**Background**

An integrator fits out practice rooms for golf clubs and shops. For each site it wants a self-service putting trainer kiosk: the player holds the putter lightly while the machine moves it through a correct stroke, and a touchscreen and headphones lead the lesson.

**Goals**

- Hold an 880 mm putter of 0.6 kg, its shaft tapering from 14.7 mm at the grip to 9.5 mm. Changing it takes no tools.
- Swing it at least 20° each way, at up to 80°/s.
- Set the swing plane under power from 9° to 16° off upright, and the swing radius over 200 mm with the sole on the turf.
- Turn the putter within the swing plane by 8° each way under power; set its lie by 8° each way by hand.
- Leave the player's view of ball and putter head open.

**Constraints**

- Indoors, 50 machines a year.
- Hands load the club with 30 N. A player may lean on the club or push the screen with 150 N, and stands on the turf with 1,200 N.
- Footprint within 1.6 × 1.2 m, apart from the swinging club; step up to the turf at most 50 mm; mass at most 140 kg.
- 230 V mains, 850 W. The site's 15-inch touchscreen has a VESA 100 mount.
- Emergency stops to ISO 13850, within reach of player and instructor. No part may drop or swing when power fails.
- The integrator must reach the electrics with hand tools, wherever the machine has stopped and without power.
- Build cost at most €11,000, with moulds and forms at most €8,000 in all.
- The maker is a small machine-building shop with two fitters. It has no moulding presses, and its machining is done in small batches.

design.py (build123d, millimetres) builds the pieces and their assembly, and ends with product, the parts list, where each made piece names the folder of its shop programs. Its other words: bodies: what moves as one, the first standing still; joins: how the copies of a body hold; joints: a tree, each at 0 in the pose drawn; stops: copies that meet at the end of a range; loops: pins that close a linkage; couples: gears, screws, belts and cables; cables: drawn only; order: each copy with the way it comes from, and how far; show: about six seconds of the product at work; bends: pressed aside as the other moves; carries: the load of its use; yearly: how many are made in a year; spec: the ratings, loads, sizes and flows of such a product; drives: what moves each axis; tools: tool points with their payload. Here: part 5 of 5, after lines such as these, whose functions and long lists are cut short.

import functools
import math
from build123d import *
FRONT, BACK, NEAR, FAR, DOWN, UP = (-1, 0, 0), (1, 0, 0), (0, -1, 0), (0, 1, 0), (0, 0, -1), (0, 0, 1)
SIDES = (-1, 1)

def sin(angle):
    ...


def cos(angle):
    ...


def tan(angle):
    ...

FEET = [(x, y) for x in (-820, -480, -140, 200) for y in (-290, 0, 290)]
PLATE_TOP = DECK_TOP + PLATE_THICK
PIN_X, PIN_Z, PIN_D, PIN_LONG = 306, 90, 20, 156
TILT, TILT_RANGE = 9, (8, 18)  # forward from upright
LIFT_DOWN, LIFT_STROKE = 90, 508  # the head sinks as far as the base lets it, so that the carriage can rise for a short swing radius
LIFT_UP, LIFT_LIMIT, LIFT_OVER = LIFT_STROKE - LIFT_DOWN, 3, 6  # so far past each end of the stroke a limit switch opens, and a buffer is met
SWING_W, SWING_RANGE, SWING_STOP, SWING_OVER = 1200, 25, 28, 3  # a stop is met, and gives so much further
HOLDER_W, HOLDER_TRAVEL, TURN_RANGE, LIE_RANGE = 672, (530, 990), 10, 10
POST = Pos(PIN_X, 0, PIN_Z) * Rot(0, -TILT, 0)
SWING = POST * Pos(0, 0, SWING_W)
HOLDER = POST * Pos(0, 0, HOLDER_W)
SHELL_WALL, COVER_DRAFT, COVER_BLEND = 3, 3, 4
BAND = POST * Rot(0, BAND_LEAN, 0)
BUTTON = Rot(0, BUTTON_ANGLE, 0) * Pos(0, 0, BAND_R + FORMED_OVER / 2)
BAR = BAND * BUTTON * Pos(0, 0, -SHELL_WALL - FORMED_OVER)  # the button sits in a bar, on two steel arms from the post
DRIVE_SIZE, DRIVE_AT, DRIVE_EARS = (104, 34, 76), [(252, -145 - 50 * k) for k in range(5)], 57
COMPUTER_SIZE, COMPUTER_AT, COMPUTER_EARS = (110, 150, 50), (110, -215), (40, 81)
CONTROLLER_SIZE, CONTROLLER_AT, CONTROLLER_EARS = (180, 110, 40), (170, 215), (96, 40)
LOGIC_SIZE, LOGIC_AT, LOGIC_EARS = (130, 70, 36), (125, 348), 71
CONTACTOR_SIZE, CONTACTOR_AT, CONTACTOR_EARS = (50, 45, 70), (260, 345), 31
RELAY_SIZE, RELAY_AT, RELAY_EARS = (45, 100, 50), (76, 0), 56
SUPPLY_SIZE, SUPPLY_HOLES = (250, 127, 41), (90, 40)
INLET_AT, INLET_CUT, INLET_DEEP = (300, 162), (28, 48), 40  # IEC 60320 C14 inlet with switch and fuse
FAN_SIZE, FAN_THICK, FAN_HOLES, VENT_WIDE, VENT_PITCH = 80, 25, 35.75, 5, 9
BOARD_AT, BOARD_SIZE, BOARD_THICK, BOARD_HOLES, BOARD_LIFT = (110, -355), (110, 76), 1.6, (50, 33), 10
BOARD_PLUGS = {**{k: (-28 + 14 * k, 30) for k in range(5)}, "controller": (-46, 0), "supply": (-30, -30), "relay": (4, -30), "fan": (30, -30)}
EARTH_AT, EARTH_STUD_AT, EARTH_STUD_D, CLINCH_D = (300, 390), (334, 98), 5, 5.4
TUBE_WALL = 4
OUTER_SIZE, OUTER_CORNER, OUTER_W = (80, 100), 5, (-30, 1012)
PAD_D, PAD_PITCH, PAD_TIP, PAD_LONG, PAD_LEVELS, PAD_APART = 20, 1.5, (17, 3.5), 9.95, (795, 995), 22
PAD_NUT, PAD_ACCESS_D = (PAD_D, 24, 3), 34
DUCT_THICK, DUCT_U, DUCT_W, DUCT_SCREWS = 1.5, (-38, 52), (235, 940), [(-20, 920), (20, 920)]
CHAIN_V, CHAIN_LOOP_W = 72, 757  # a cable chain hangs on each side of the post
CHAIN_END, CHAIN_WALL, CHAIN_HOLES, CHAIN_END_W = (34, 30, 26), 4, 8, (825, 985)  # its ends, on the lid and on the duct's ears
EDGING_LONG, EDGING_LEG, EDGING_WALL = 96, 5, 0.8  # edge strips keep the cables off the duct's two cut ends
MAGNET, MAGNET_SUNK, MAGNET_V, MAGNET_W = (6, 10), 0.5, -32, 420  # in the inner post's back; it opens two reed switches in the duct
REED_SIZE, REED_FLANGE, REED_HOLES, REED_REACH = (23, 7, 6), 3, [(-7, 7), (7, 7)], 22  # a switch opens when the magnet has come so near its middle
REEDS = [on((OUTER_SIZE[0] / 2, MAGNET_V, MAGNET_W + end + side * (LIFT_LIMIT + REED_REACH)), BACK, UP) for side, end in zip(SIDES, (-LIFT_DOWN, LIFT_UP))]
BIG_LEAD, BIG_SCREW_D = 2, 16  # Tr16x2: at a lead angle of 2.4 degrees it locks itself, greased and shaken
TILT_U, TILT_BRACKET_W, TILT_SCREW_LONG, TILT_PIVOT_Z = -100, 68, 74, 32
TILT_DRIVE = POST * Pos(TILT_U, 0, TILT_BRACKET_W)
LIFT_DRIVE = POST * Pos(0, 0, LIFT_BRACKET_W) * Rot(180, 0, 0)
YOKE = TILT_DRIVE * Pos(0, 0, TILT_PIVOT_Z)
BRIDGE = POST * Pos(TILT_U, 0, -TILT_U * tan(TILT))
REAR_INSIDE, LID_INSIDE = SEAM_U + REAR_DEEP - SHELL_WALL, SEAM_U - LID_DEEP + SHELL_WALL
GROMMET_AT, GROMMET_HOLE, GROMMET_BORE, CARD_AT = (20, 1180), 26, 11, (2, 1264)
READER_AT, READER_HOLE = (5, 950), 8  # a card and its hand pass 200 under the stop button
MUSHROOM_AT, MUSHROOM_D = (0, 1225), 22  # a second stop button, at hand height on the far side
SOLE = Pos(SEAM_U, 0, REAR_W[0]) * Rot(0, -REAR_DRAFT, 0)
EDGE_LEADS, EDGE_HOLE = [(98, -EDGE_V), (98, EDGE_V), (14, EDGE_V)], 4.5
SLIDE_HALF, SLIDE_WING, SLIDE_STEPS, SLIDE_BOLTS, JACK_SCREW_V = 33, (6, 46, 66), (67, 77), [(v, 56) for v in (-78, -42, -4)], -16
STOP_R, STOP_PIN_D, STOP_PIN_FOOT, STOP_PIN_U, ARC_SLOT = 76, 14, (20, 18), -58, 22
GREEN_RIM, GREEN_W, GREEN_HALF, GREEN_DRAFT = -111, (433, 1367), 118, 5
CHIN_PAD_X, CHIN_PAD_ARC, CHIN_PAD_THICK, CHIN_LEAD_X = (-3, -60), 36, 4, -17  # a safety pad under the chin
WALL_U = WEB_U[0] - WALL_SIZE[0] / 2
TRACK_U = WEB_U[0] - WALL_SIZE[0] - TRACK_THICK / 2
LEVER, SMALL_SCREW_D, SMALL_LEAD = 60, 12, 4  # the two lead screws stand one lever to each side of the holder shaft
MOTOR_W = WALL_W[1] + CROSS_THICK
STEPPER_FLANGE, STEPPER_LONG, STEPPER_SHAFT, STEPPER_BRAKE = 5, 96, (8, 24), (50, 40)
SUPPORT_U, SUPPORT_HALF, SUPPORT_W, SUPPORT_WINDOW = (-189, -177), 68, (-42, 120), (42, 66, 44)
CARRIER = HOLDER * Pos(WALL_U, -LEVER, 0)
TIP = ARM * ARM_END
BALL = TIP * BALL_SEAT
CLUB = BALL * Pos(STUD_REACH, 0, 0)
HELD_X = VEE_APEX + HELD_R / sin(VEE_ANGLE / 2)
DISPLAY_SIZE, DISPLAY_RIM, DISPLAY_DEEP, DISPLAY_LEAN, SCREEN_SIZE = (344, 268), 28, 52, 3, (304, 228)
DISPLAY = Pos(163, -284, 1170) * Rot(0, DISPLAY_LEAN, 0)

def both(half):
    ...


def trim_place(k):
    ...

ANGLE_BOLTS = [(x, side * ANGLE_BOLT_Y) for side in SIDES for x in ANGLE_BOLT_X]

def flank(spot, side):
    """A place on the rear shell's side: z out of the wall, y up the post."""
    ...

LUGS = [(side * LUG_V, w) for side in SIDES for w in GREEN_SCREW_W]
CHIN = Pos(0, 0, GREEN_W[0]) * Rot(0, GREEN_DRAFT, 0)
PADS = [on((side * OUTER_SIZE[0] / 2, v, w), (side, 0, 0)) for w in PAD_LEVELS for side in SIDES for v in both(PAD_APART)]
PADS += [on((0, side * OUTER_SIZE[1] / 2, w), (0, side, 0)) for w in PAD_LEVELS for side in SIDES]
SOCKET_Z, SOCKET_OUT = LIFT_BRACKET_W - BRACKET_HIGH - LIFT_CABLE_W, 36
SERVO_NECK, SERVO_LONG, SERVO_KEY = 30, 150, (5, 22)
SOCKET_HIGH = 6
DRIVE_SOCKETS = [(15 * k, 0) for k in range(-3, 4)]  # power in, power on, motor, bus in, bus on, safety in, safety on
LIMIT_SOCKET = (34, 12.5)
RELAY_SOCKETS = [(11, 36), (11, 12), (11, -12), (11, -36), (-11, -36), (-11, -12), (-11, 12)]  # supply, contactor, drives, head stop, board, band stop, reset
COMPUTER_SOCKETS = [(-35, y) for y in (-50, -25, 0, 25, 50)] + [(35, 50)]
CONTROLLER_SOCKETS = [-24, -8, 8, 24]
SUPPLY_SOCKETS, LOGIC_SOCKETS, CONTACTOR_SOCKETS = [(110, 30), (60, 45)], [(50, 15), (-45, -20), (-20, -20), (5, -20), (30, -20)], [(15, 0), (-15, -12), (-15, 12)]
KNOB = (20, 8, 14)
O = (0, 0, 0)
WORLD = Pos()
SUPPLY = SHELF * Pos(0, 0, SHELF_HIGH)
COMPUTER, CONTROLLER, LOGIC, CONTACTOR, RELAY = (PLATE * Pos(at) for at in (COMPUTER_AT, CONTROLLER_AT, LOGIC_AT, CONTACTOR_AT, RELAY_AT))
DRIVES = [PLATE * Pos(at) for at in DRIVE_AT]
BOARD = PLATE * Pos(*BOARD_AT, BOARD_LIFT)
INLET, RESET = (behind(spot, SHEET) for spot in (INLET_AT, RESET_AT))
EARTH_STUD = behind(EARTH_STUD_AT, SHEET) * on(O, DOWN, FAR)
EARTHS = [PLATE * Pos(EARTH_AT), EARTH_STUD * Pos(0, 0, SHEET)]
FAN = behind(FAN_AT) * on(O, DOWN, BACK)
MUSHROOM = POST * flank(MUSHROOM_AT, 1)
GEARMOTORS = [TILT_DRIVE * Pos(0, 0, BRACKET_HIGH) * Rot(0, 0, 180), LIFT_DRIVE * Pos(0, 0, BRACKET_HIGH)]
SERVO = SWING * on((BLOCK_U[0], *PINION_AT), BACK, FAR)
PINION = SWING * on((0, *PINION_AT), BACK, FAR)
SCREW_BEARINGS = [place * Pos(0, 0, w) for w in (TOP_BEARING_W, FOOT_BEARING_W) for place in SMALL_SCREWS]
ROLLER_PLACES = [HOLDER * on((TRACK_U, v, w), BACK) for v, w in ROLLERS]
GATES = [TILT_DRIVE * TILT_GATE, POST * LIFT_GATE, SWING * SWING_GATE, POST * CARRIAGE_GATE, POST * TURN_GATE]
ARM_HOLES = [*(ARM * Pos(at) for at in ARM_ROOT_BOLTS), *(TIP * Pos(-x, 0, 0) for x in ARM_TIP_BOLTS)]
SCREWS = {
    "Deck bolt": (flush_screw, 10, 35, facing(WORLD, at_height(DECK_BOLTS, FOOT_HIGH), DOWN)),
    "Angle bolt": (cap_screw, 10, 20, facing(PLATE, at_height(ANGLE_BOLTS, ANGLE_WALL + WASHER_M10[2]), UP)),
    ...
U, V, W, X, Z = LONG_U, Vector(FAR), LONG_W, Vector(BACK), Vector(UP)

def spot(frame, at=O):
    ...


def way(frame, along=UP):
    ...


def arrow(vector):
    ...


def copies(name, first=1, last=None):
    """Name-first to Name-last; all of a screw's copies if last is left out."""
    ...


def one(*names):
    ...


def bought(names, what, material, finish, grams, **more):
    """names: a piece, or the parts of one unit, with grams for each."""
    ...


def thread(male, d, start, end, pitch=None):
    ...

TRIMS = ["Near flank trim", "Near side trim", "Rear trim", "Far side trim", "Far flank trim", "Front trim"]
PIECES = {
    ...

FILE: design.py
    **bought("Edge strip", f"self-adhesive rubber edge strip, U profile for 1.5 mm sheet, {EDGING_LONG} long", "rubber", "black rubber", 1),
    **bought("Thumb screw", "flat knurled thumb screw M6 x 14", "steel", "blackened steel", 20, threads=[thread(True, 6, O, (0, 0, -KNOB[2]))]),
    **bought("Putter shaft", "putter, 880 long", "steel", "chrome", 120, prop=True),
    **bought("Putter grip", "putter, 880 long", "rubber", "black rubber", 80, prop=True),
    **bought("Putter head", "putter, 880 long", "steel", "stainless steel", 350, prop=True),
}
PIECES["Outer post"]["threads"] = [thread(False, PAD_D, spot(pad), spot(pad, (0, 0, -TUBE_WALL)), PAD_PITCH) for pad in PADS]

BRUSHES = one("Near brush strip", "Far brush strip")
BODIES = {
    "base": one("Deck"),
    "post": [*one("Outer post", "Pivot bush", "Post cover", "Grease hole plug", "Band", "Stop button", "Stop button nut", "Tilt yoke", "Lift bracket", "Lift motor",
                  "Thrust bearing-2", "Thrust retainer-2", "Home gate-2", "Yoke plate", "Button bar", "Low buffer"), *copies("Button arm", 1, 2), *copies("Limit switch", 1, 2), *copies("Edge strip", 1, 2),
             *copies("Wear pad", 1, len(PADS)), *copies("Pad lock nut", 1, len(PADS)), *copies("Band spacer", 1, 4), *copies("Retainer screw, thread lock", 5), *copies("Gearmotor screw", 5),
             *(copy for name in ("Gate screw", "Trunnion bush", "Chain end") for copy in copies(name, 3, 4)),
             *(copy for name in ("Post cover screw, thread lock", "Ear chain screw, thread lock", "Band screw", "Bracket bolt, thread lock", "Yoke bolt, thread lock",
                                "Button arm screw, thread lock", "Button bar screw, thread lock", "Limit switch screw") for copy in copies(name))],
    "tilt bracket": [*one("Tilt bracket", "Tilt motor", "Thrust bearing", "Thrust retainer", "Home gate"), *copies("Trunnion", 3, 4), *copies("Gate screw", 1, 2),
                     *copies("Retainer screw, thread lock", 1, 4), *copies("Gearmotor screw", 1, 4)],
    "tilt nut": [*one("Nut bridge", "Tilt nut", "Tilt flag"), *copies("Trunnion", 1, 2), *copies("Big nut screw", 1, 4), *copies("Flag screw, thread lock", 1, 2)],
    "tilt screw": one("Tilt screw", "Thrust bearing inner ring", "Thrust nut", "Big coupling", "Tilt motor shaft"),
    "lift screw": one("Lift screw", "Thrust bearing inner ring-2", "Thrust nut-2", "Big coupling-2", "Lift motor shaft", "Lift collar"),
    "head": [*one("Inner post", "Nut plate", "Lift nut", "Lift flag", "Head block", "Head plate", "Motor slide", "Swing motor", "Belt", "Home gate-3", "Rear lid", "Rear shell", "Grommet",
                  "Head stop button", "Head stop button nut", "Jack screw, thread lock", "Card reader", "Card holder", "Cards", "Display mount", "Touchscreen", "Touchscreen glass", "Headphone hook", "Headphones",
                  "Display clip", "High buffer", "Limit magnet"),
             *copies("Big nut screw", 5), *copies("Lift flag screw, thread lock"), *copies("Gate screw", 5, 6), *copies("Stop post screw"),
             *copies("Slide washer", 1, len(SLIDE_BOLTS)), *copies("Slide bolt"), *copies("Lid chain screw"),
             *(copy for name in ("Lid standoff", "Mount spacer", "Display spacer") for copy in copies(name, 1, 4)),
             *(copy for name in ("Swing bearing", "Stop post", "Stop sleeve", "Shell post", "Chain end", "Card cheek", "Safety edge") for copy in copies(name, 1, 2)),
             *(copy for name in ("Nut plate screw, thread lock", "Spigot bolt, thread lock", "Head plate bolt, thread lock", "Swing motor screw", "Lid screw", "Rear shell screw", "Mount bolt", "Display screw") for copy in copies(name))],
    "swing pinion": one("Swing motor shaft", "Small pulley", "Pulley set screw"),
    "pendulum": [*one("Web", "Web grommet", "Swing shaft", "Swing key", "Swing spacer", "Large pulley", "Swing hub", "Hub washer", "Bearing plate", "Motor plate", "Foot plate",
                      "Stop pin", "Stop pin screw", "Swing flag", "Flag screw, thread lock-5", "Backing", "Green shell", "Safety pad", *BRUSHES),
                 *copies("Buffer", 1, 2), *copies("Home gate", 4, 5), *copies("Gate screw", 7), *copies("Screw bearing", 1, 4), *copies("Shell lug", 1, len(LUGS)),
                 *(copy for name in ("Swing bearing inner ring", "Side wall", "Track", "Bearing keeper", "Stepper") for copy in copies(name, 1, 2)),
                 *(copy for name in ("Hub screw", "Hub clamp screw", "Hub bolt", "Web screw", "Track screw", "End plate screw", "Keeper screw, thread lock", "Stepper screw", "Lug screw", "Green shell screw") for copy in copies(name))],
    **{body: [f"{name}-{k}" for name in ("Lead screw", "Screw bearing inner ring", "Screw lock nut", "Small coupling", "Stepper shaft")] + [f"Screw bearing inner ring-{k + 2}"]
       for k, body in ((1, "carriage screw"), (2, "turn screw"))},
    "carriage": [*one("Support plate", "Crosspiece", "Lead nut", "Home flag", "Holder housing", "Holder cap"), *copies("Small nut screw", 1, 2), *copies("Flag screw, thread lock", 3, 4),
                 *copies("Dowel", 1, 2), *copies("Turn stop", 1, 2), *copies("Holder bearing", 1, 2), *copies("Crosspiece screw"), *copies("Housing screw"),
                 *(copy for name in ("Roller stud", "Roller nut") for copy in copies(name, 1, 4))],
    **{f"roller {k}": [f"Roller-{k}"] for k in range(1, 5)},
    "turn nut": [*one("Nut carrier", "Lead nut-2", "Turn flag"), *copies("Small nut screw", 3), *copies("Turn flag screw, thread lock")],
    "front shoe": ["Shoe-1"], "rear shoe": ["Shoe-2"],
    "holder": [*one("Holder shaft", "Fork", "Fork screw", "Clevis", "Arm cap", "Clear arm", "Socket", "Socket jaw", "Jaw screw"), *copies("Holder key", 1, 2), *copies("Clevis screw, thread lock"), *copies("Cheek screw"),
               *copies("Holder bearing inner ring", 1, 2), *(copy for name in ("Arm sleeve", "Arm washer", "Arm bolt") for copy in copies(name, 1, len(ARM_HOLES)))],
    "club": one("Ball stud", "Sleeve", "Thread bush", "Sleeve liner", "Jaw lining", "Clamp jaw", "Thumb screw", "Putter shaft", "Putter grip", "Putter head"),
}

JOINS = [
    *([trim, "Deck-1", "glue"] for trim in one(*TRIMS)), ["Turf-1", "Deck-1", "glue"], *([foot, "Deck-1", "glue"] for foot in copies("Foot", 1, len(FEET))),
    *([collar, "Pivot pin-1", "clamp"] for collar in copies("Pin collar", 1, 2)), ["Pivot bush-1", "Outer post-1", "press"],
    *([bush, seat, "press"] for bush, seat in zip(copies("Trunnion bush", 1, 4), one("Near pivot angle", "Far pivot angle", "Tilt yoke", "Tilt yoke"))),
    ["Mains inlet-1", "Back panel-1", "snap"], *([name, "Back panel-1", "press"] for name in ["Earth stud-1", *copies("Panel nut", 1, 2)]),
    *([name, "Near base cover-1", "glue"] for name in [*copies("Cover nut", 1, 3), "Seam strip-1"]), *([name, "Far base cover-1", "glue"] for name in copies("Cover nut", 4, 6)), ["Grease hole plug-1", "Outer post-1", "snap"],
    *([name, "Post cover-1", "glue"] for name in copies("Edge strip", 1, 2)), ["Web grommet-1", "Web-1", "snap"],
    *([f"Big coupling-{k}", f"{drive} {part}-1", "clamp"] for k, drive in ((1, "Tilt"), (2, "Lift")) for part in ("screw", "motor shaft")),
    *([f"Small coupling-{k}", f"{part}-{k}", "clamp"] for k in (1, 2) for part in ("Lead screw", "Stepper shaft")),
    ["Low buffer-1", "Thrust retainer-2", "glue"], ["High buffer-1", "Lift nut-1", "glue"], ["Limit magnet-1", "Inner post-1", "glue"],
    ["Lift collar-1", "Lift screw-1", "clamp"], ["Swing hub-1", "Swing shaft-1", "clamp"], ["Fork-1", "Holder shaft-1", "clamp"], ["Clevis-1", "Holder shaft-1", "clamp"],
    *([f"{name} bearing inner ring-{k}", f"{name} shaft-1", "press"] for name in ("Swing", "Holder") for k in (1, 2)),
    *([f"Stop sleeve-{k}", f"Stop post-{k}", "glue"] for k in (1, 2)), *([f"Screw bearing inner ring-{k + 2}", f"Lead screw-{k}", "press"] for k in (1, 2)),
    *([dowel, "Crosspiece-1", "press"] for dowel in copies("Dowel", 1, 2)),
    *([name, "Rear shell-1", "glue"] for name in one("Card reader", "Card holder", "Safety edge-1", "Safety edge-2")), ["Grommet-1", "Rear shell-1", "snap"], ["Cards-1", "Card holder-1", "rests"],
    *([cheek, "Card holder-1", "glue"] for cheek in copies("Card cheek", 1, 2)), ["Headphone hook-1", "Touchscreen-1", "glue"], ["Headphones-1", "Headphone hook-1", "rests"],
    *([name, "Green shell-1", "glue"] for name in [*BRUSHES, "Safety pad-1"]), ["Display clip-1", "Touchscreen-1", "glue"],
    *([name, "Clear arm-1", "glue"] for name in [*copies("Arm sleeve", 1, len(ARM_HOLES)), "Clevis-1", "Socket-1"]),
    ["Ball stud-1", "Sleeve-1", "weld"], ["Thread bush-1", "Sleeve-1", "weld"], ["Sleeve liner-1", "Sleeve-1", "glue"],
    ["Clamp jaw-1", "Sleeve-1", "weld"], ["Jaw lining-1", "Clamp jaw-1", "glue"],
]


def joint(name, kind, parent, child, frame, axis, span=None, **more):
    return {"name": name, "type": kind, "on": parent, "moves": child, "at": spot(frame), "axis": arrow(axis), **({"range": [round(x, 2) for x in span]} if span else {}), **more}


def jack(tilt):
    """From the nut bridge's trunnions to the yoke's, in the post's frame."""
    reach = PIN_X - BRIDGE.position.X
    return Vector(TILT_U + reach * cos(tilt), 0, TILT_BRACKET_W + TILT_PIVOT_Z - reach * sin(tilt))


CLUB_CLEAR = 150  # the club is lifted off the turf by one axis before another lowers it
CARRIAGE_SPAN = [w - HOLDER_W for w in HOLDER_TRAVEL]
SHOE_THROW = LEVER / cos(TURN_RANGE) - LEVER

JOINTS = [
    joint("tilt", "hinge", "base", "post", POST, -V, [angle - TILT for angle in TILT_RANGE], after={"height": CLUB_CLEAR}),
    joint("tilt bracket", "hinge", "post", "tilt bracket", YOKE, V, [math.degrees(math.atan2(jack(angle).X, jack(angle).Z)) for angle in TILT_RANGE[::-1]]),
    joint("tilt nut", "slide", "tilt bracket", "tilt nut", BRIDGE, W, [jack(TILT).length - jack(angle).length for angle in TILT_RANGE]),
    joint("tilt screw", "hinge", "tilt bracket", "tilt screw", TILT_DRIVE, W),
    joint("height", "slide", "post", "head", POST * Pos(0, 0, sum(PAD_LEVELS) / 2), W, (-LIFT_DOWN, LIFT_UP), after={"carriage": CLUB_CLEAR, "holder": 0}),
    joint("lift screw", "hinge", "post", "lift screw", LIFT_DRIVE, W),
    joint("swing", "hinge", "head", "pendulum", SWING, U, both(SWING_RANGE)),
    joint("swing pinion", "hinge", "head", "swing pinion", PINION, U),
    joint("carriage", "slide", "pendulum", "carriage", HOLDER * Pos(TRACK_U, 0, 0), W, CARRIAGE_SPAN, after={"height": CLUB_CLEAR, "holder": 0}),
    joint("carriage screw", "hinge", "pendulum", "carriage screw", SCREW_BEARINGS[0], W),
    *(joint(f"roller {k + 1}", "hinge", "carriage", f"roller {k + 1}", place, U) for k, place in enumerate(ROLLER_PLACES)),
    joint("holder", "hinge", "carriage", "holder", HOLDER * Pos(SUPPORT_U[1], 0, 0), U, both(TURN_RANGE), after={"carriage": 0}),
    joint("turn nut", "slide", "pendulum", "turn nut", CARRIER, W, CARRIAGE_SPAN),
    joint("turn screw", "hinge", "pendulum", "turn screw", SCREW_BEARINGS[1], W),
    *(joint(shoe, "slide", "holder", shoe, CARRIER, -V, (0, SHOE_THROW)) for shoe in ("front shoe", "rear shoe")),
    # 60 N on the lever put 3.4 kN on the ball, which then holds 25 N m at a friction of 0.2; beyond that it slips and spares its neck
    joint("lie", "ball", "holder", "club", BALL, way(BALL, BACK), both(LIE_RANGE), holds_by=["Socket jaw-1", "Ball stud-1"], after={"height": 60}),
]
STOPS = [{"joint": "height", "at": -LIFT_DOWN - LIFT_OVER, "between": one("Lift nut", "Low buffer")},
         {"joint": "height", "at": LIFT_UP + LIFT_OVER, "between": one("High buffer", "Lift collar")}]
BIG_TURN, SMALL_TURN = -360 / BIG_LEAD, -360 / SMALL_LEAD
COUPLES = [
    {"follows": "tilt screw", "drive": "tilt nut", "ratio": BIG_TURN, "between": one("Tilt screw", "Tilt nut"), "unit": True},
    {"follows": "lift screw", "drive": "height", "ratio": BIG_TURN, "between": one("Lift screw", "Lift nut"), "unit": True},
    {"follows": "carriage screw", "drive": "carriage", "ratio": SMALL_TURN, "between": one("Lead screw", "Lead nut"), "unit": True},
    {"follows": "turn screw", "drive": "turn nut", "ratio": SMALL_TURN, "between": one("Lead screw-2", "Lead nut-2"), "unit": True},
    {"follows": "swing pinion", "drive": "swing", "between": one("Small pulley", "Large pulley"), "belt": "Belt-1"},
    *({"follows": f"roller {k}", "drive": "carriage", "between": [f"Roller-{k}", f"Track-{(k + 1) // 2}"], "friction": True} for k in range(1, 5)),
]
LOOPS = [{"between": ["base", "tilt nut"], "at": spot(BRIDGE), "axis": arrow(V)},
         *({"between": [shoe, "turn nut"], "at": spot(CARRIER), "axis": arrow(U)} for shoe in ("front shoe", "rear shoe"))]
# The drives limit the steppers to what their polymer nuts bear.
MOTORS = [
    {"joint": "tilt", "by": one("Tilt motor", "Tilt motor shaft"), "rated": 280, "peak": 400, "speed": 1},
    {"joint": "height", "by": one("Lift motor", "Lift motor shaft"), "rated": 600, "peak": 1200, "speed": 20},
    {"joint": "swing", "by": one("Swing motor", "Swing motor shaft"), "rated": 40, "peak": 50, "speed": 90, "brake": True},
    {"joint": "carriage", "by": one("Stepper", "Stepper shaft"), "rated": 200, "peak": 400, "speed": 50, "brake": True},
    {"joint": "holder", "by": one("Stepper-2", "Stepper shaft-2"), "rated": 10, "peak": 20, "speed": 30, "brake": True, "with": "carriage"},
]


def put(names, direction, travel=80):
    return {"put": one(*names), "from": arrow(direction.normalized()), "travel": travel}


def along(names, *moves):
    return {"put": one(*names), "path": [arrow(move) for move in moves]}


def drive_in(name, first=1, last=None):
    """A step for each direction in which these screws go in."""
    kind, d, long, places = SCREWS[name]
    steps = {}
    for copy, place in zip(copies(name, first, last), places[first - 1:]):
        steps.setdefault(tuple(round(x, 3) + 0 for x in way(place)), []).append(copy)
    return [put(names, Vector(direction), long + 5) for direction, names in steps.items()]


def group(name, first, *steps):
    return {"group": name, "steps": [{"put": one(*first)}, *steps]}


def fit(name, direction, travel):
    return {"put": ["@" + name], "from": arrow(direction), "travel": travel}


def bearing(name, k):
    return [f"{name}-{k}", f"{name} inner ring-{k}"]


def screw_drive(k, drive, seat, up, *buffer):
    """Bearing, screw, coupling and gearmotor on their bracket, and the nut's plate."""
    screws = (4 * k - 3, 4 * k)
    return [put(bearing("Thrust bearing", k), -up), put([f"Thrust retainer-{k}"], -up), *drive_in("Retainer screw, thread lock", *screws), *buffer, put([f"{drive} screw", f"{drive} nut"], -up),
            put([f"Thrust nut-{k}"], up), put([f"Big coupling-{k}"], up), put([f"{drive} motor", f"{drive} motor shaft"], up), *drive_in("Gearmotor screw", *screws),
            put([seat], -up, LIFT_STROKE), *drive_in("Big nut screw", *screws)]


def set_pads(first, last):
    return [put([f"{name}-{k}"], way(POST * PADS[k - 1]), 20) for k in range(first, last + 1) for name in ("Wear pad", "Pad lock nut")]


SHAFT_UP, TIP_UP, OUT_OF_VEE = way(CLUB), way(TIP), way(CLUB, BACK) * -HELD_X
ORDER = [
    {"put": ["Deck-1"]},
    *(put([name], way(trim_place(k), NEAR)) for k, name in enumerate(TRIMS)),
    put(copies("Foot", 1, len(FEET)), -Z), put(["Base plate"], Z), *drive_in("Deck bolt"), put(["Turf"], Z),
    put([*copies("Motor drive", 1, len(DRIVES)), "Computer", "Motion controller", "Logic supply", "Contactor", "Safety relay"], Z), *drive_in("Case screw, thread lock"),
    group("tilt drive", ["Tilt bracket"], *screw_drive(1, "Tilt", "Nut bridge", W), put(["Home gate"], -U), *drive_in("Gate screw", 1, 2), put(["Tilt flag"], -U), *drive_in("Flag screw, thread lock", 1, 2)),
    group("yoke", ["Tilt yoke"], put(["Trunnion bush-3"], -V), put(["Trunnion bush-4"], V)),
    group("near angle", ["Near pivot angle"], put(["Trunnion bush-1"], -V)), group("far angle", ["Far pivot angle"], put(["Trunnion bush-2"], V)),
    group("lift drive", ["Lift bracket"], *screw_drive(2, "Lift", "Nut plate", -W, put(["Low buffer"], W)), put(["High buffer"], W, LIFT_STROKE), put(["Lift collar"], W),
          put(["Inner post"], W, 500), *drive_in("Nut plate screw, thread lock"), put(["Limit magnet"], U, 20)),
    group("post cover", ["Post cover"], put(["Edge strip-1"], -W, 20), put(["Edge strip-2"], W, 20), put(copies("Chain end", 3, 4), -U), *drive_in("Ear chain screw, thread lock")),
    group("post", ["Outer post"], put(["Pivot bush"], V, 120), put(["Yoke plate"], -W, 180), fit("yoke", -U, 100), *drive_in("Yoke bolt, thread lock"),
          fit("tilt drive", -U, 100), put(["Trunnion-3"], -V), put(["Trunnion-4"], V),
          fit("lift drive", W, 1100), *drive_in("Bracket bolt, thread lock"), *set_pads(3, 4), *set_pads(7, 8), put(copies("Limit switch", 1, 2), U), *drive_in("Limit switch screw"),
          put(["Button arm-1"], -V), put(["Button arm-2"], V), *drive_in("Button arm screw, thread lock"), put(["Button bar"], way(BAR)), *drive_in("Button bar screw, thread lock"),
          put(["Band"], W, 1200), fit("post cover", W, 1000), along(copies("Band spacer", 1, 4), U * 70, W * -140), *drive_in("Band screw"), *drive_in("Post cover screw, thread lock"), put(["Grease hole plug"], V),
          put(["Stop button"], way(BAR)), put(["Stop button nut"], -way(BAR), 40),
          *set_pads(1, 2), *set_pads(5, 6), *set_pads(9, len(PADS)), put(["Home gate-2"], -V), *drive_in("Gate screw", 3, 4),
          # the angles are lined up by the pin and the trunnions before they are bolted down
          put(["Pivot pin"], -V, 170), fit("near angle", -V, 80), fit("far angle", V, 80), put(["Pin collar-1", "Trunnion-1"], -V), put(["Pin collar-2", "Trunnion-2"], V)),
    fit("post", Z, 120), put(copies("Angle washer", 1, len(ANGLE_BOLTS)), Z, 20), *drive_in("Angle bolt"),
    put([*copies("Board standoff", 1, 4), "Earth lug"], Z), put(["Interface board", "Earth washer"], Z), *drive_in("Board screw"), *drive_in("Earth screw"),
    group("supply", ["Supply shelf"], put(["Power supply"], Z), *drive_in("Supply screw, thread lock")), fit("supply", Z, 100),
    group("back panel", ["Back panel"], put([*copies("Panel nut", 1, 2), "Fan"], way(FAN)), *drive_in("Fan screw, thread lock"),
          put(["Earth stud", "Mains inlet", "Reset button", "Hood"], way(INLET)), *drive_in("Hood screw"),
          *(put([name], way(EARTH_STUD)) for name in ("Earth lug-2", "Earth washer-2", "Earth nut", "Reset button nut"))), fit("back panel", X, 120), *drive_in("Sheet screw, thread lock"),
    put(["Lift flag"], -V), *drive_in("Lift flag screw, thread lock"),
    group("swing shaft", ["Swing shaft"], put(bearing("Swing bearing", 1), -U), put(bearing("Swing bearing", 2), U)),
    put(["Head block"], W), *drive_in("Spigot bolt, thread lock"), fit("swing shaft", -U, 120), put(["Head plate"], -U), *drive_in("Head plate bolt, thread lock"),
    group("swing drive", ["Motor slide"], put(["Swing motor", "Swing motor shaft"], U), *drive_in("Swing motor screw"), put(["Small pulley"], -U), put(["Pulley set screw"], -V, 30)),
    fit("swing drive", U, 150), put(copies("Slide washer", 1, len(SLIDE_BOLTS)), U, 20), *drive_in("Slide bolt"), *drive_in("Jack screw, thread lock"),
    put(["Swing spacer"], -U), put(["Swing key"], V, 20), put(["Large pulley"], -U),
    {"put": ["Belt-1"], "in_place": "wound"},  # a closed belt, slipped on with the motor drawn in along its slots
    put([*copies("Stop post", 1, 2), *copies("Lid standoff", 1, 4), "Home gate-3"], -U), *drive_in("Stop post screw"), put(copies("Stop sleeve", 1, 2), -U), *drive_in("Gate screw", 5, 6),
    group("lid", ["Rear lid"], put(copies("Chain end", 1, 2), U), *drive_in("Lid chain screw")),
    fit("lid", -U, 80), put(copies("Shell post", 1, 2), U), *drive_in("Lid screw"), put(["Swing hub"], -U), put(["Hub washer"], -U), *drive_in("Hub screw"), *drive_in("Hub clamp screw"),
    group("rear shell", ["Rear shell"], put(["Head stop button"], way(MUSHROOM)), put(["Head stop button nut"], -way(MUSHROOM)), put(copies("Safety edge", 1, 2), -W)),
    fit("rear shell", U, 200), *drive_in("Rear shell screw"),
    put(["Grommet", "Card holder"], way(POST * flank(CARD_AT, -1))), put(copies("Card cheek", 1, 2), way(POST * flank(CARD_AT, -1))), put(["Card reader"], V),
    group("display", ["Display mount"], *(put(names, way(DISPLAY, FRONT)) for names in (copies("Display spacer", 1, 4), ["Touchscreen", "Touchscreen glass"])),
          *drive_in("Display screw"), put(["Headphone hook", "Display clip"], -way(DISPLAY))),
    put(copies("Mount spacer", 1, 4), U), fit("display", U, 300), *drive_in("Mount bolt"),
    group("holder shaft", ["Holder shaft"], put(bearing("Holder bearing", 1), -U, 100), put(bearing("Holder bearing", 2), U)),
    group("turn nut", ["Nut carrier"], put(["Turn flag"], V), *drive_in("Turn flag screw, thread lock"), put(["Shoe-1"], -U), put(["Shoe-2"], U)),
    group("carriage", ["Support plate"], put([*copies("Roller stud", 1, 4), *copies("Roller", 1, 4)], U), put(copies("Roller nut", 1, 4), -U), put(copies("Dowel", 1, 2), U),
          put(["Crosspiece"], U), *drive_in("Crosspiece screw"), put(copies("Turn stop", 1, 2), -W, 15), put(["Home flag"], U), *drive_in("Flag screw, thread lock", 3, 4),
          put(["Holder housing"], -U), fit("holder shaft", -U, 120), put(["Holder cap"], -U), *drive_in("Housing screw"),
          put(["Holder key"], -V, 20), put(["Fork"], U), *drive_in("Fork screw"), fit("turn nut", -V, 80)),
    group("bearing plate", ["Bearing plate"], put(bearing("Screw bearing", 1) + bearing("Screw bearing", 2), W), put(copies("Bearing keeper", 1, 2), W), *drive_in("Keeper screw, thread lock"), put(["Buffer-1"], -W)),
    group("foot plate", ["Foot plate"], put(["Buffer-2"], W)),
    group("pendulum", ["Web"], put(["Web grommet"], -U, 20), put(["Stop pin"], U), *drive_in("Stop pin screw"), put(copies("Side wall", 1, 2), -U), fit("bearing plate", -U, 100), put(["Motor plate"], -U), *drive_in("Web screw"), *drive_in("End plate screw", 1, 4),
          put([*copies("Track", 1, 2), *copies("Home gate", 4, 5)], -U), *drive_in("Track screw"), *drive_in("Gate screw", 7), fit("carriage", -W, 400),
          put([*copies("Lead screw", 1, 2), *copies("Lead nut", 1, 2)], -W, 700), *drive_in("Small nut screw"),
          put(bearing("Screw bearing", 3) + bearing("Screw bearing", 4), -W), fit("foot plate", -W, 60), *drive_in("End plate screw", 5),
          put(copies("Screw lock nut", 1, 2), W), put(copies("Small coupling", 1, 2), W), put([*copies("Stepper", 1, 2), *copies("Stepper shaft", 1, 2)], W), *drive_in("Stepper screw"),
          put(["Backing"], U), put(copies("Shell lug", 1, len(LUGS)), -U), *drive_in("Lug screw"), put(["Swing flag"], U), *drive_in("Flag screw, thread lock", 5)),
    fit("pendulum", -U, 100), *drive_in("Hub bolt"), group("green shell", ["Green shell"], *(put([brush], U, 160) for brush in BRUSHES), put(["Safety pad"], -W)),
    fit("green shell", -U, 200), *drive_in("Green shell screw"),
    group("near cover", ["Near base cover"], put(copies("Cover nut", 1, 3), way(FAN), 20), put(["Seam strip"], X, 20)), fit("near cover", -V, 450),
    group("far cover", ["Far base cover"], put(copies("Cover nut", 4, 6), way(FAN), 20)), fit("far cover", V, 450), *drive_in("Cover screw"),
    group("arm", ["Clevis"], put(["Clear arm"], W), *drive_in("Cheek screw"), put(["Socket"], -TIP_UP), put(copies("Arm sleeve", 1, 2), W), put(copies("Arm sleeve", 3, 4), TIP_UP), put(["Arm cap"], W),
          put(copies("Arm washer", 1, 2), W), put(copies("Arm washer", 3, 4), TIP_UP), *drive_in("Arm bolt")),
    put(["Holder key-2"], -V, 20), fit("arm", -U, 60), *drive_in("Clevis screw, thread lock"),
    group("sleeve", ["Sleeve"], put(["Ball stud"], way(CLUB, FRONT)), put(["Thread bush"], way(CLUB, BACK)), put(["Clamp jaw"], -SHAFT_UP, 200),
          put(["Jaw lining"], V, 30), put(["Sleeve liner"], SHAFT_UP, 260), put(["Thumb screw"], way(CLUB, BACK))),
    fit("sleeve", -V, 60), put(["Socket jaw"], -V), put(["Jaw screw"], -V, 50),
    # the club goes in from the far side by its thin end, and is slid down into the V
    along(["Putter shaft", "Putter grip", "Putter head"], SHAFT_UP * 300, OUT_OF_VEE, V * 80),
    put(["Cards"], W), along(["Headphones"], Z * 2, X * -17, Z * 40, X * -100),
]


def cable(d, *runs, finish="black rubber"):
    """runs: (body, frame, corner, corner, ...). Each corner is rounded to three and a half diameters, or to its fourth number; one of no body only leads a free bow."""
    spots = [(body, (frame * Pos(at[:3])).position, max(3.5 * d, 12, *at[3:])) for body, frame, *path in runs for at in path]
    legs = [b[1] - a[1] for a, b in zip(spots, spots[1:])]
    through = [(*spots[0][:2], legs[0])]
    for k, (body, at, radius) in enumerate(spots[1:-1]):
        before, after = legs[k], legs[k + 1]
        room = min(before.length / (2 if k else 1.1), after.length / (2 if k + 2 < len(legs) else 1.1))
        cut = min(radius * tan(before.get_angle(after) / 2) + 1, room)
        through += [(body, at - before.normalized() * cut, before), (body, at + after.normalized() * cut, after)] * bool(body)
    through.append((*spots[-1][:2], legs[-1]))
    kept = [point for k, point in enumerate(through) if k == 0 or (point[1] - through[k - 1][1]).length > 0.5]
    return {"d": d, "finish": finish, "through": [[body, [round(x, 1) for x in at], [round(x, 3) for x in heading.normalized()]] for body, at, heading in kept]}


def socket(frame, size, at, rise=0):
    """The top of a case's socket, and the corner above it where its cable turns."""
    foot = tuple(spot(frame, (*at, size[2] + SOCKET_HIGH)))
    return [foot, (*foot[:2], rise)] if rise else [foot]


def drive_socket(k, n, rise):
    return socket(DRIVES[k], DRIVE_SIZE, DRIVE_SOCKETS[n], rise)


def controller_socket(n, x):
    foot = spot(CONTROLLER, (-CONTROLLER_SIZE[0] / 2 - SOCKET_HIGH, CONTROLLER_SOCKETS[n], 25))
    return [tuple(foot), (x, *foot[1:])]


def board_plug(n, rise):
    foot = spot(BOARD, (*BOARD_PLUGS[n], BOARD_THICK + 7))
    return [tuple(foot), (*foot[:2], rise)]


def lead(d, start, middle, end, **more):
    return cable(d, ("base", WORLD, *start, *middle, *end[::-1]), **more)


def relay_socket(n, rise):
    return socket(RELAY, RELAY_SIZE, RELAY_SOCKETS[n], rise)


DUCT_MIDDLE, PASS_U, PASS_W = (OUTER_SIZE[0] / 2 + PAD_NUT[2] + DUCT_U[1] - EDGING_WALL) / 2, -52, SWING_W - STOP_R
CHAIN_U = (LID_INSIDE + CHAIN_END[2] / 2, DUCT_U[1] - CHAIN_END[2] / 2)
CHAIN_R = (CHAIN_U[1] - CHAIN_U[0]) / 2


def up_the_post(lane, z):
    """From under the cover into the duct."""
    return [("base", WORLD, (350, -78 - abs(lane) / 4, z), (350, lane, z)), ("post", POST, (DUCT_MIDDLE + 4.5, lane, DUCT_W[0] - 50), (DUCT_MIDDLE + 4.5, lane, DUCT_W[0] - 21), (DUCT_MIDDLE, lane, DUCT_W[0] - 7))]


def chain_loop(v, out=0):
    """The bend of a chain, which rolls up the post at half the head's speed; out: the layer's distance from its middle."""
    radius = CHAIN_R + out
    return [("post", POST, (CHAIN_U[1] + out, v, CHAIN_LOOP_W - radius, radius)), ("head", POST, (CHAIN_U[0] - out, v, CHAIN_LOOP_W - radius, radius))]


def to_the_head(lane, z, arch, v, out=0):
    """Up the duct, over its mouth and down into a chain; the thickest cable has the lane between the pads' nuts."""
    return [*up_the_post(lane, z), ("post", POST, (DUCT_MIDDLE, lane, arch), (CHAIN_U[1] + out, v, arch)), *chain_loop(v, out)]


def into_pendulum(side, out, v, w):
    """Tied at the chain's end and at the web, and free between them in a bow that has 40 to spare for the swing."""
    return [("head", POST, (CHAIN_U[0] - out, side, 870)), (None, POST, (PASS_U - 2 * out, -side, 940)), ("pendulum", POST, (PASS_U - 2 * out, v, w))]


def gate_end(k, x, y):
    return tuple(spot(POST.inverse() * GATES[k], (x, y, 2)))


STEPPER_PLUG_W, SAFETY_LEAD = MOTOR_W + STEPPER_LONG - 24, "#e0b81c plastic"
INLET_BACK = [tuple(spot(INLET, (0, y, -z))) for y in (14, 0, -14) for z in (INLET_DEEP, INLET_DEEP + 28)]
DISPLAY_FORK, EDGE_ENDS = (-16, -62, 1155), [[tuple(spot(SOLE, (*at, z))) for z in (0, 2 * SHELL_WALL)] for at in EDGE_LEADS]
# Rails: mains 230 V 6.3 A from the fused, switched inlet to the logic supply and, through the contactor, to the power supply; earth to the back panel's own stud and on to the base plate's own screw.
# 48 V 15.6 A from the power supply to the five drives (10 A, 20 A peak); each drive has one cable, power and encoder, to its motor:
# 1 tilt (3 A), 2 height (3 A), 3 swing (10 A, and 24 V 0.3 A for its spring brake), 4 carriage and 5 holder turn (5 A each, and 24 V 0.25 A for their spring brakes). The tilt and lift screws lock themselves.
# The lift's two limit switches go to drive 2's limit inputs (24 V); each bars its own direction.
# 24 V 4.2 A from the logic supply to the computer (and through it the touchscreen), the motion controller, the safety relay and the interface board.
# Stop: two channels of the safety relay run through both stop buttons, the two safety edges and the safety pad; a button opens the channels, an edge or the pad shorts them.
# The relay's prompt contact tells the controller, through the board, to brake all axes; 0.5 s later it drops the contactor
# and the drives' safety line, which carries their two torque-off inputs and the brakes' 24 V. It closes again only on the reset button, and only if the contactor's mirror contact has closed.
# The board makes 5 V for the five home gates, passes their signals and the relay's to the controller, and feeds the fan; no stop lead runs over it, and its three two-pole plugs all differ.
# The controller reaches the drives by CANopen and the computer by Ethernet; the card reader is wired to the computer, and the headphones reach it by radio.
CABLES = [
    *(cable(25, ("post", POST, (CHAIN_U[1], v, CHAIN_END_W[1] - CHAIN_END[1] / 2)), *chain_loop(v), ("head", POST, (CHAIN_U[0], v, CHAIN_END_W[0] - CHAIN_END[1] / 2)), finish="black plastic")
      for v in both(CHAIN_V)),
    lead(7, INLET_BACK[:2], [], socket(CONTACTOR, CONTACTOR_SIZE, CONTACTOR_SOCKETS[0], 176)),
    lead(7, socket(CONTACTOR, CONTACTOR_SIZE, CONTACTOR_SOCKETS[1], 205), [], socket(SUPPLY, SUPPLY_SIZE, SUPPLY_SOCKETS[1], 205)),
    lead(6, INLET_BACK[2:4], [(175, 320, 162), (175, 363, 140)], socket(LOGIC, LOGIC_SIZE, LOGIC_SOCKETS[0])),
    lead(3, INLET_BACK[4:], [(314, 304, 104)], [tuple(spot(EARTHS[1], at)) for at in ((0, 4.5, 1), (0, 14, 12))], finish="#7fb52a plastic"),
    lead(3, [tuple(spot(EARTHS[1], at)) for at in ((0, -4.5, 1), (0, -14, 12))], [(324, 390, 76)], [(EARTH_AT[0] + 4.5, EARTH_AT[1], PLATE_TOP + 1), (312, 390, 52)], finish="#7fb52a plastic"),
    lead(6, socket(SUPPLY, SUPPLY_SIZE, SUPPLY_SOCKETS[0], 185), [(150, 105, 185), (150, 105, 54), (150, -105, 54), (150, -105, 165)], drive_socket(0, 0, 165), finish="#c0281e plastic"),
    *(lead(5, drive_socket(k, 1, 148), [], drive_socket(k + 1, 0, 148), finish="#c0281e plastic") for k in range(4)),
    lead(4, controller_socket(0, 56), [(56, 110, 56), (138, 80, 56), (138, -95, 56), (138, -95, 180), (200, -122, 180)], drive_socket(0, 3, 180), finish="#2a62b8 plastic"),
    *(lead(4, drive_socket(k, 4, 144), [], drive_socket(k + 1, 3, 144), finish="#2a62b8 plastic") for k in range(4)),
    lead(4, controller_socket(1, 48), [(48, -120, 67), (48, -120, 118)], socket(COMPUTER, COMPUTER_SIZE, COMPUTER_SOCKETS[4], 118), finish="#2a62b8 plastic"),
    lead(5, controller_socket(2, 40), [(40, -310, 67), (46, -310, 100)], board_plug("controller", 100), finish="grey plastic"),
    lead(4, controller_socket(3, 52), [(52, 290, 67), (52, 290, 104)], socket(LOGIC, LOGIC_SIZE, LOGIC_SOCKETS[1], 104)),
    lead(4, socket(LOGIC, LOGIC_SIZE, LOGIC_SOCKETS[2], 170), [(105, 100, 170), (105, 100, 50), (105, -100, 50), (105, -100, 126)], socket(COMPUTER, COMPUTER_SIZE, COMPUTER_SOCKETS[5], 126)),
    lead(4, socket(LOGIC, LOGIC_SIZE, LOGIC_SOCKETS[3], 170), [(118, 100, 170), (118, 100, 50), (118, -100, 50), (118, -100, 138), (118, -300, 138)], board_plug("supply", 138)),
    lead(3, socket(LOGIC, LOGIC_SIZE, LOGIC_SOCKETS[4], 170), [(140, 100, 170), (140, 100, 122)], relay_socket(0, 122)),
    lead(4, socket(CONTACTOR, CONTACTOR_SIZE, CONTACTOR_SOCKETS[2], 176), [(128, 310, 176), (128, 100, 176), (128, 100, 114)], relay_socket(1, 114), finish=SAFETY_LEAD),
    lead(4, relay_socket(2, 114), [(160, -85, 114), (160, -85, 192)], drive_socket(0, 5, 192), finish=SAFETY_LEAD),
    *(lead(4, drive_socket(k, 6, 144), [], drive_socket(k + 1, 5, 144), finish=SAFETY_LEAD) for k in range(4)),
    lead(3, relay_socket(4, 114), [(84, -96, 114), (96, -300, 112)], board_plug("relay", 112)),
    cable(4, ("base", WORLD, *relay_socket(5, 160)), ("post", BAND * BUTTON, (0, 0, -66), (0, 0, -36)), finish=SAFETY_LEAD),
    cable(4, ("base", WORLD, *relay_socket(3, 114), (100, -92, 114), (176, -110, 142), (324, -112, 142)), *to_the_head(9.5, 142, 1034, 73),
          ("head", POST, (CHAIN_U[0], 73, 1060), (MUSHROOM_AT[0], 60, 1130)), ("head", MUSHROOM, (0, -10, -38)), finish=SAFETY_LEAD),
    cable(3, ("head", POST, *EDGE_ENDS[0], (42, -64, 478), (62, -50, 484), (62, 50, 484), (42, 64, 478), *EDGE_ENDS[1][::-1]), finish=SAFETY_LEAD),
    cable(3, ("head", POST, *EDGE_ENDS[2], (-36, 93, 472), (-30, 93, 540), (-30, 93, 1095), (-4, 72, 1180)), ("head", MUSHROOM, (0, -10, -30)), finish=SAFETY_LEAD),
    cable(3, ("head", MUSHROOM, (0, -10, -22)), ("head", POST, (-4, 82, 1150), (-24, 86, 1100), (-48, 88, 990)), (None, POST, (-48, -30, 990)),
          ("pendulum", POST, (-57, 7, PASS_W - 3.5), (-115, 7, PASS_W - 3.5), (-113, 7, 1099), (-106.5, 76, 1099), (-106.5, 76, 570), (-128, 72, 541), (-128, 98, 538),
           (-128, 98, 470), (-128, 60, 458), (GREEN_RIM + CHIN_LEAD_X, 0, 458)), ("pendulum", POST * Pos(GREEN_RIM, 0, 0) * CHIN, (CHIN_LEAD_X, 0, 0)), finish=SAFETY_LEAD),
    lead(3, relay_socket(6, 114), [(92, 108, 114), (190, 120, 262)], [tuple(spot(RESET, (0, 0, -z))) for z in (36, 66)], finish=SAFETY_LEAD),
    lead(3, [tuple(spot(FAN, (-FAN_SIZE / 2, 0, FAN_THICK / 2))), (350, -372, 150)], [(180, -376, 132)], board_plug("fan", 132)),
    cable(7, ("base", WORLD, *drive_socket(0, 2, 200), (205, -100, 200)), ("tilt bracket", GEARMOTORS[0], (0, 44, 10), (0, 44, 56), (0, SOCKET_OUT - 3, SOCKET_Z - 20), (0, SOCKET_OUT - 3, SOCKET_Z - 10))),
    cable(7, ("base", WORLD, *drive_socket(1, 2, 172), (296, -130, 172)), ("post", GEARMOTORS[1], (0, 84, SOCKET_Z), (0, SOCKET_OUT, SOCKET_Z))),
    cable(8, ("base", WORLD, *drive_socket(2, 2, 215), (315, -170, 215)), *to_the_head(2.5, 205, 1044, 80), ("head", POST, (CHAIN_U[0], 80, 1040), (30, 70, 1180)),
          ("head", SERVO, (SERVO_LONG - 20, -38, 60))),
    *(cable(7, ("base", WORLD, *drive_socket(k, 2, z + 40), (310, -170, z + 40)), *to_the_head(lane, z, arch, side), *into_pendulum(side, 0, v, PASS_W + 3),
            ("pendulum", POST, (WALL_U - 8, v, PASS_W + 3), (WALL_U - 8, v, MOTOR_W + 14), (WALL_U, 5.5 * v, STEPPER_PLUG_W - 20), (WALL_U, 5.5 * v, STEPPER_PLUG_W)))
      for k, lane, z, arch, side, v in ((3, -21, 194, 1028, -64.5, 4), (4, -13.5, 185, 1036, -72, -4))),
    cable(3, ("base", WORLD, *board_plug(0, 120), (176, -300, 136), (176, -96, 136), (160, -60, 146)), ("tilt bracket", POST, (-136, -50, 81), gate_end(0, -13, 0))),
    cable(3, ("base", WORLD, *board_plug(1, 150), (180, -300, 156), (324, -120, 156)), *up_the_post(-44, 152),
          ("post", POST, (DUCT_MIDDLE, -44, 944), (DUCT_MIDDLE - 1, -52.5, 960), (20, -52.5, 962), gate_end(1, 13, 0))),
    *(cable(3, ("base", WORLD, *socket(DRIVES[1], DRIVE_SIZE, (LIMIT_SOCKET[0] + x, LIMIT_SOCKET[1]), z), (326 + x, -160, z)), *up_the_post(lane, z),
            ("post", POST * reed, (-50, MAGNET_V - lane, DUCT_MIDDLE - OUTER_SIZE[0] / 2), (-24, 0, REED_SIZE[2] / 2), (-REED_SIZE[0] / 2, 0, REED_SIZE[2] / 2)))
      for reed, lane, x, z in zip(REEDS, (MAGNET_V, -27), (3, -3), (128, 134))),
    cable(3, ("base", WORLD, *board_plug(2, 190), (200, -300, 190), (324, -130, 178)), *to_the_head(17.5, 178, 1025, 65),
          ("head", POST, (CHAIN_U[0], 65, 1000), (-44, 71, 1070), (-44, 71, 1130), (-42, 82.5, 1160), gate_end(2, 0, 4))),
    cable(3, ("base", WORLD, *board_plug(3, 196), (204, -300, 196), (324, -134, 184)), *to_the_head(26, 173, 1016, 62, 5), *into_pendulum(62, 5, 2.5, PASS_W - 5),
          ("pendulum", POST, (-115, 2.5, PASS_W - 5), (-110, 2.5, 1088), gate_end(3, -13, 0))),
    cable(3, ("base", WORLD, *board_plug(4, 202), (208, -300, 202), (324, -138, 190)), *to_the_head(22, 168, 1020, 66, 5), *into_pendulum(66, 5, -2.5, PASS_W - 5),
          ("pendulum", POST, (-115, -2.5, PASS_W - 5), (-110, -2.5, 1085), (-109, -20, 1060), (-107, -20, 1032), gate_end(4, 13, 0))),
    cable(3, ("base", WORLD, *socket(COMPUTER, COMPUTER_SIZE, COMPUTER_SOCKETS[3], 130), (200, -170, 232), (324, -124, 226)), *to_the_head(13.5, 216, 1029, 69),
          ("head", POST, (CHAIN_U[0], 69, 870), (READER_AT[0], 80, READER_AT[1] - 30), (READER_AT[0], 80, READER_AT[1])), ("head", POST * flank(READER_AT, 1), O)),
    cable(7, ("base", WORLD, *socket(COMPUTER, COMPUTER_SIZE, COMPUTER_SOCKETS[2], 140), (200, -200, 246), (280, -140, 246), (326, -122, 162)), *to_the_head(-6, 160, 1044, -79.5),
          ("head", POST, (CHAIN_U[0], -79.5, 1050), (-22, -80, 1120), DISPLAY_FORK)),
    # the display's cable parts into a video lead and one for power and touch
    *(cable(5, ("head", POST, DISPLAY_FORK, *((GROMMET_AT[0], v, GROMMET_AT[1] + GROMMET_BORE / 4 * side) for v in (-54, -116)), (52, -105, GROMMET_AT[1] + bow), (92, -105, GROMMET_AT[1] + bow - 6)),
            ("head", DISPLAY, (DISPLAY_RIM + 10, 150, 20 + bow), (DISPLAY_RIM + 10, 108, 20 + bow))) for side, bow in zip(SIDES, (-18, 14))),
]

product = {
    "name": "Golf putting kiosk",
    "yearly": 50,
    "pieces": PIECES,
    "bodies": BODIES,
    "joins": JOINS,
    "joints": JOINTS,
    "stops": STOPS,
    "loops": LOOPS,
    "couples": COUPLES,
    "bends": [[brush, "Holder shaft-1"] for brush in BRUSHES],
    "drives": MOTORS,
    "tools": [{"on": "Sleeve-1", "at": spot(CLUB), "payload_kg": 0.6}],
    "cables": CABLES,
    "order": ORDER,
    "show": [{"move": {"height": 135, "carriage": -130, "holder": 0}, "seconds": 0.8}, {"move": {"tilt": 5, "height": -80, "carriage": 155, "holder": 0}, "seconds": 1.3},
             {"move": {"tilt": 0, "height": 0, "carriage": 0, "holder": 0}, "seconds": 0.9},
             {"move": {"swing": -14, "carriage": 6, "holder": -4}, "seconds": 1.2}, {"move": {"swing": 17, "carriage": 6, "holder": 5}, "seconds": 1.0},
             {"move": {"swing": 0, "carriage": 0, "holder": 0}, "seconds": 1.0}],
    "carries": [{"on": ["Sleeve-1"], "newtons": 30}, {"on": ["Turf-1"], "newtons": 1200}],
    "spec": {"grams": 122000,
             "volts": 230, "watts": 850, "mates": [["Display mount-1", "VESA 100"]],
             "loads": [{"on": "Sleeve-1", "newtons": 150}, {"on": "Touchscreen-1", "newtons": 150, "way": arrow(X)}]},  # a player leans on the club, or on the screen
}
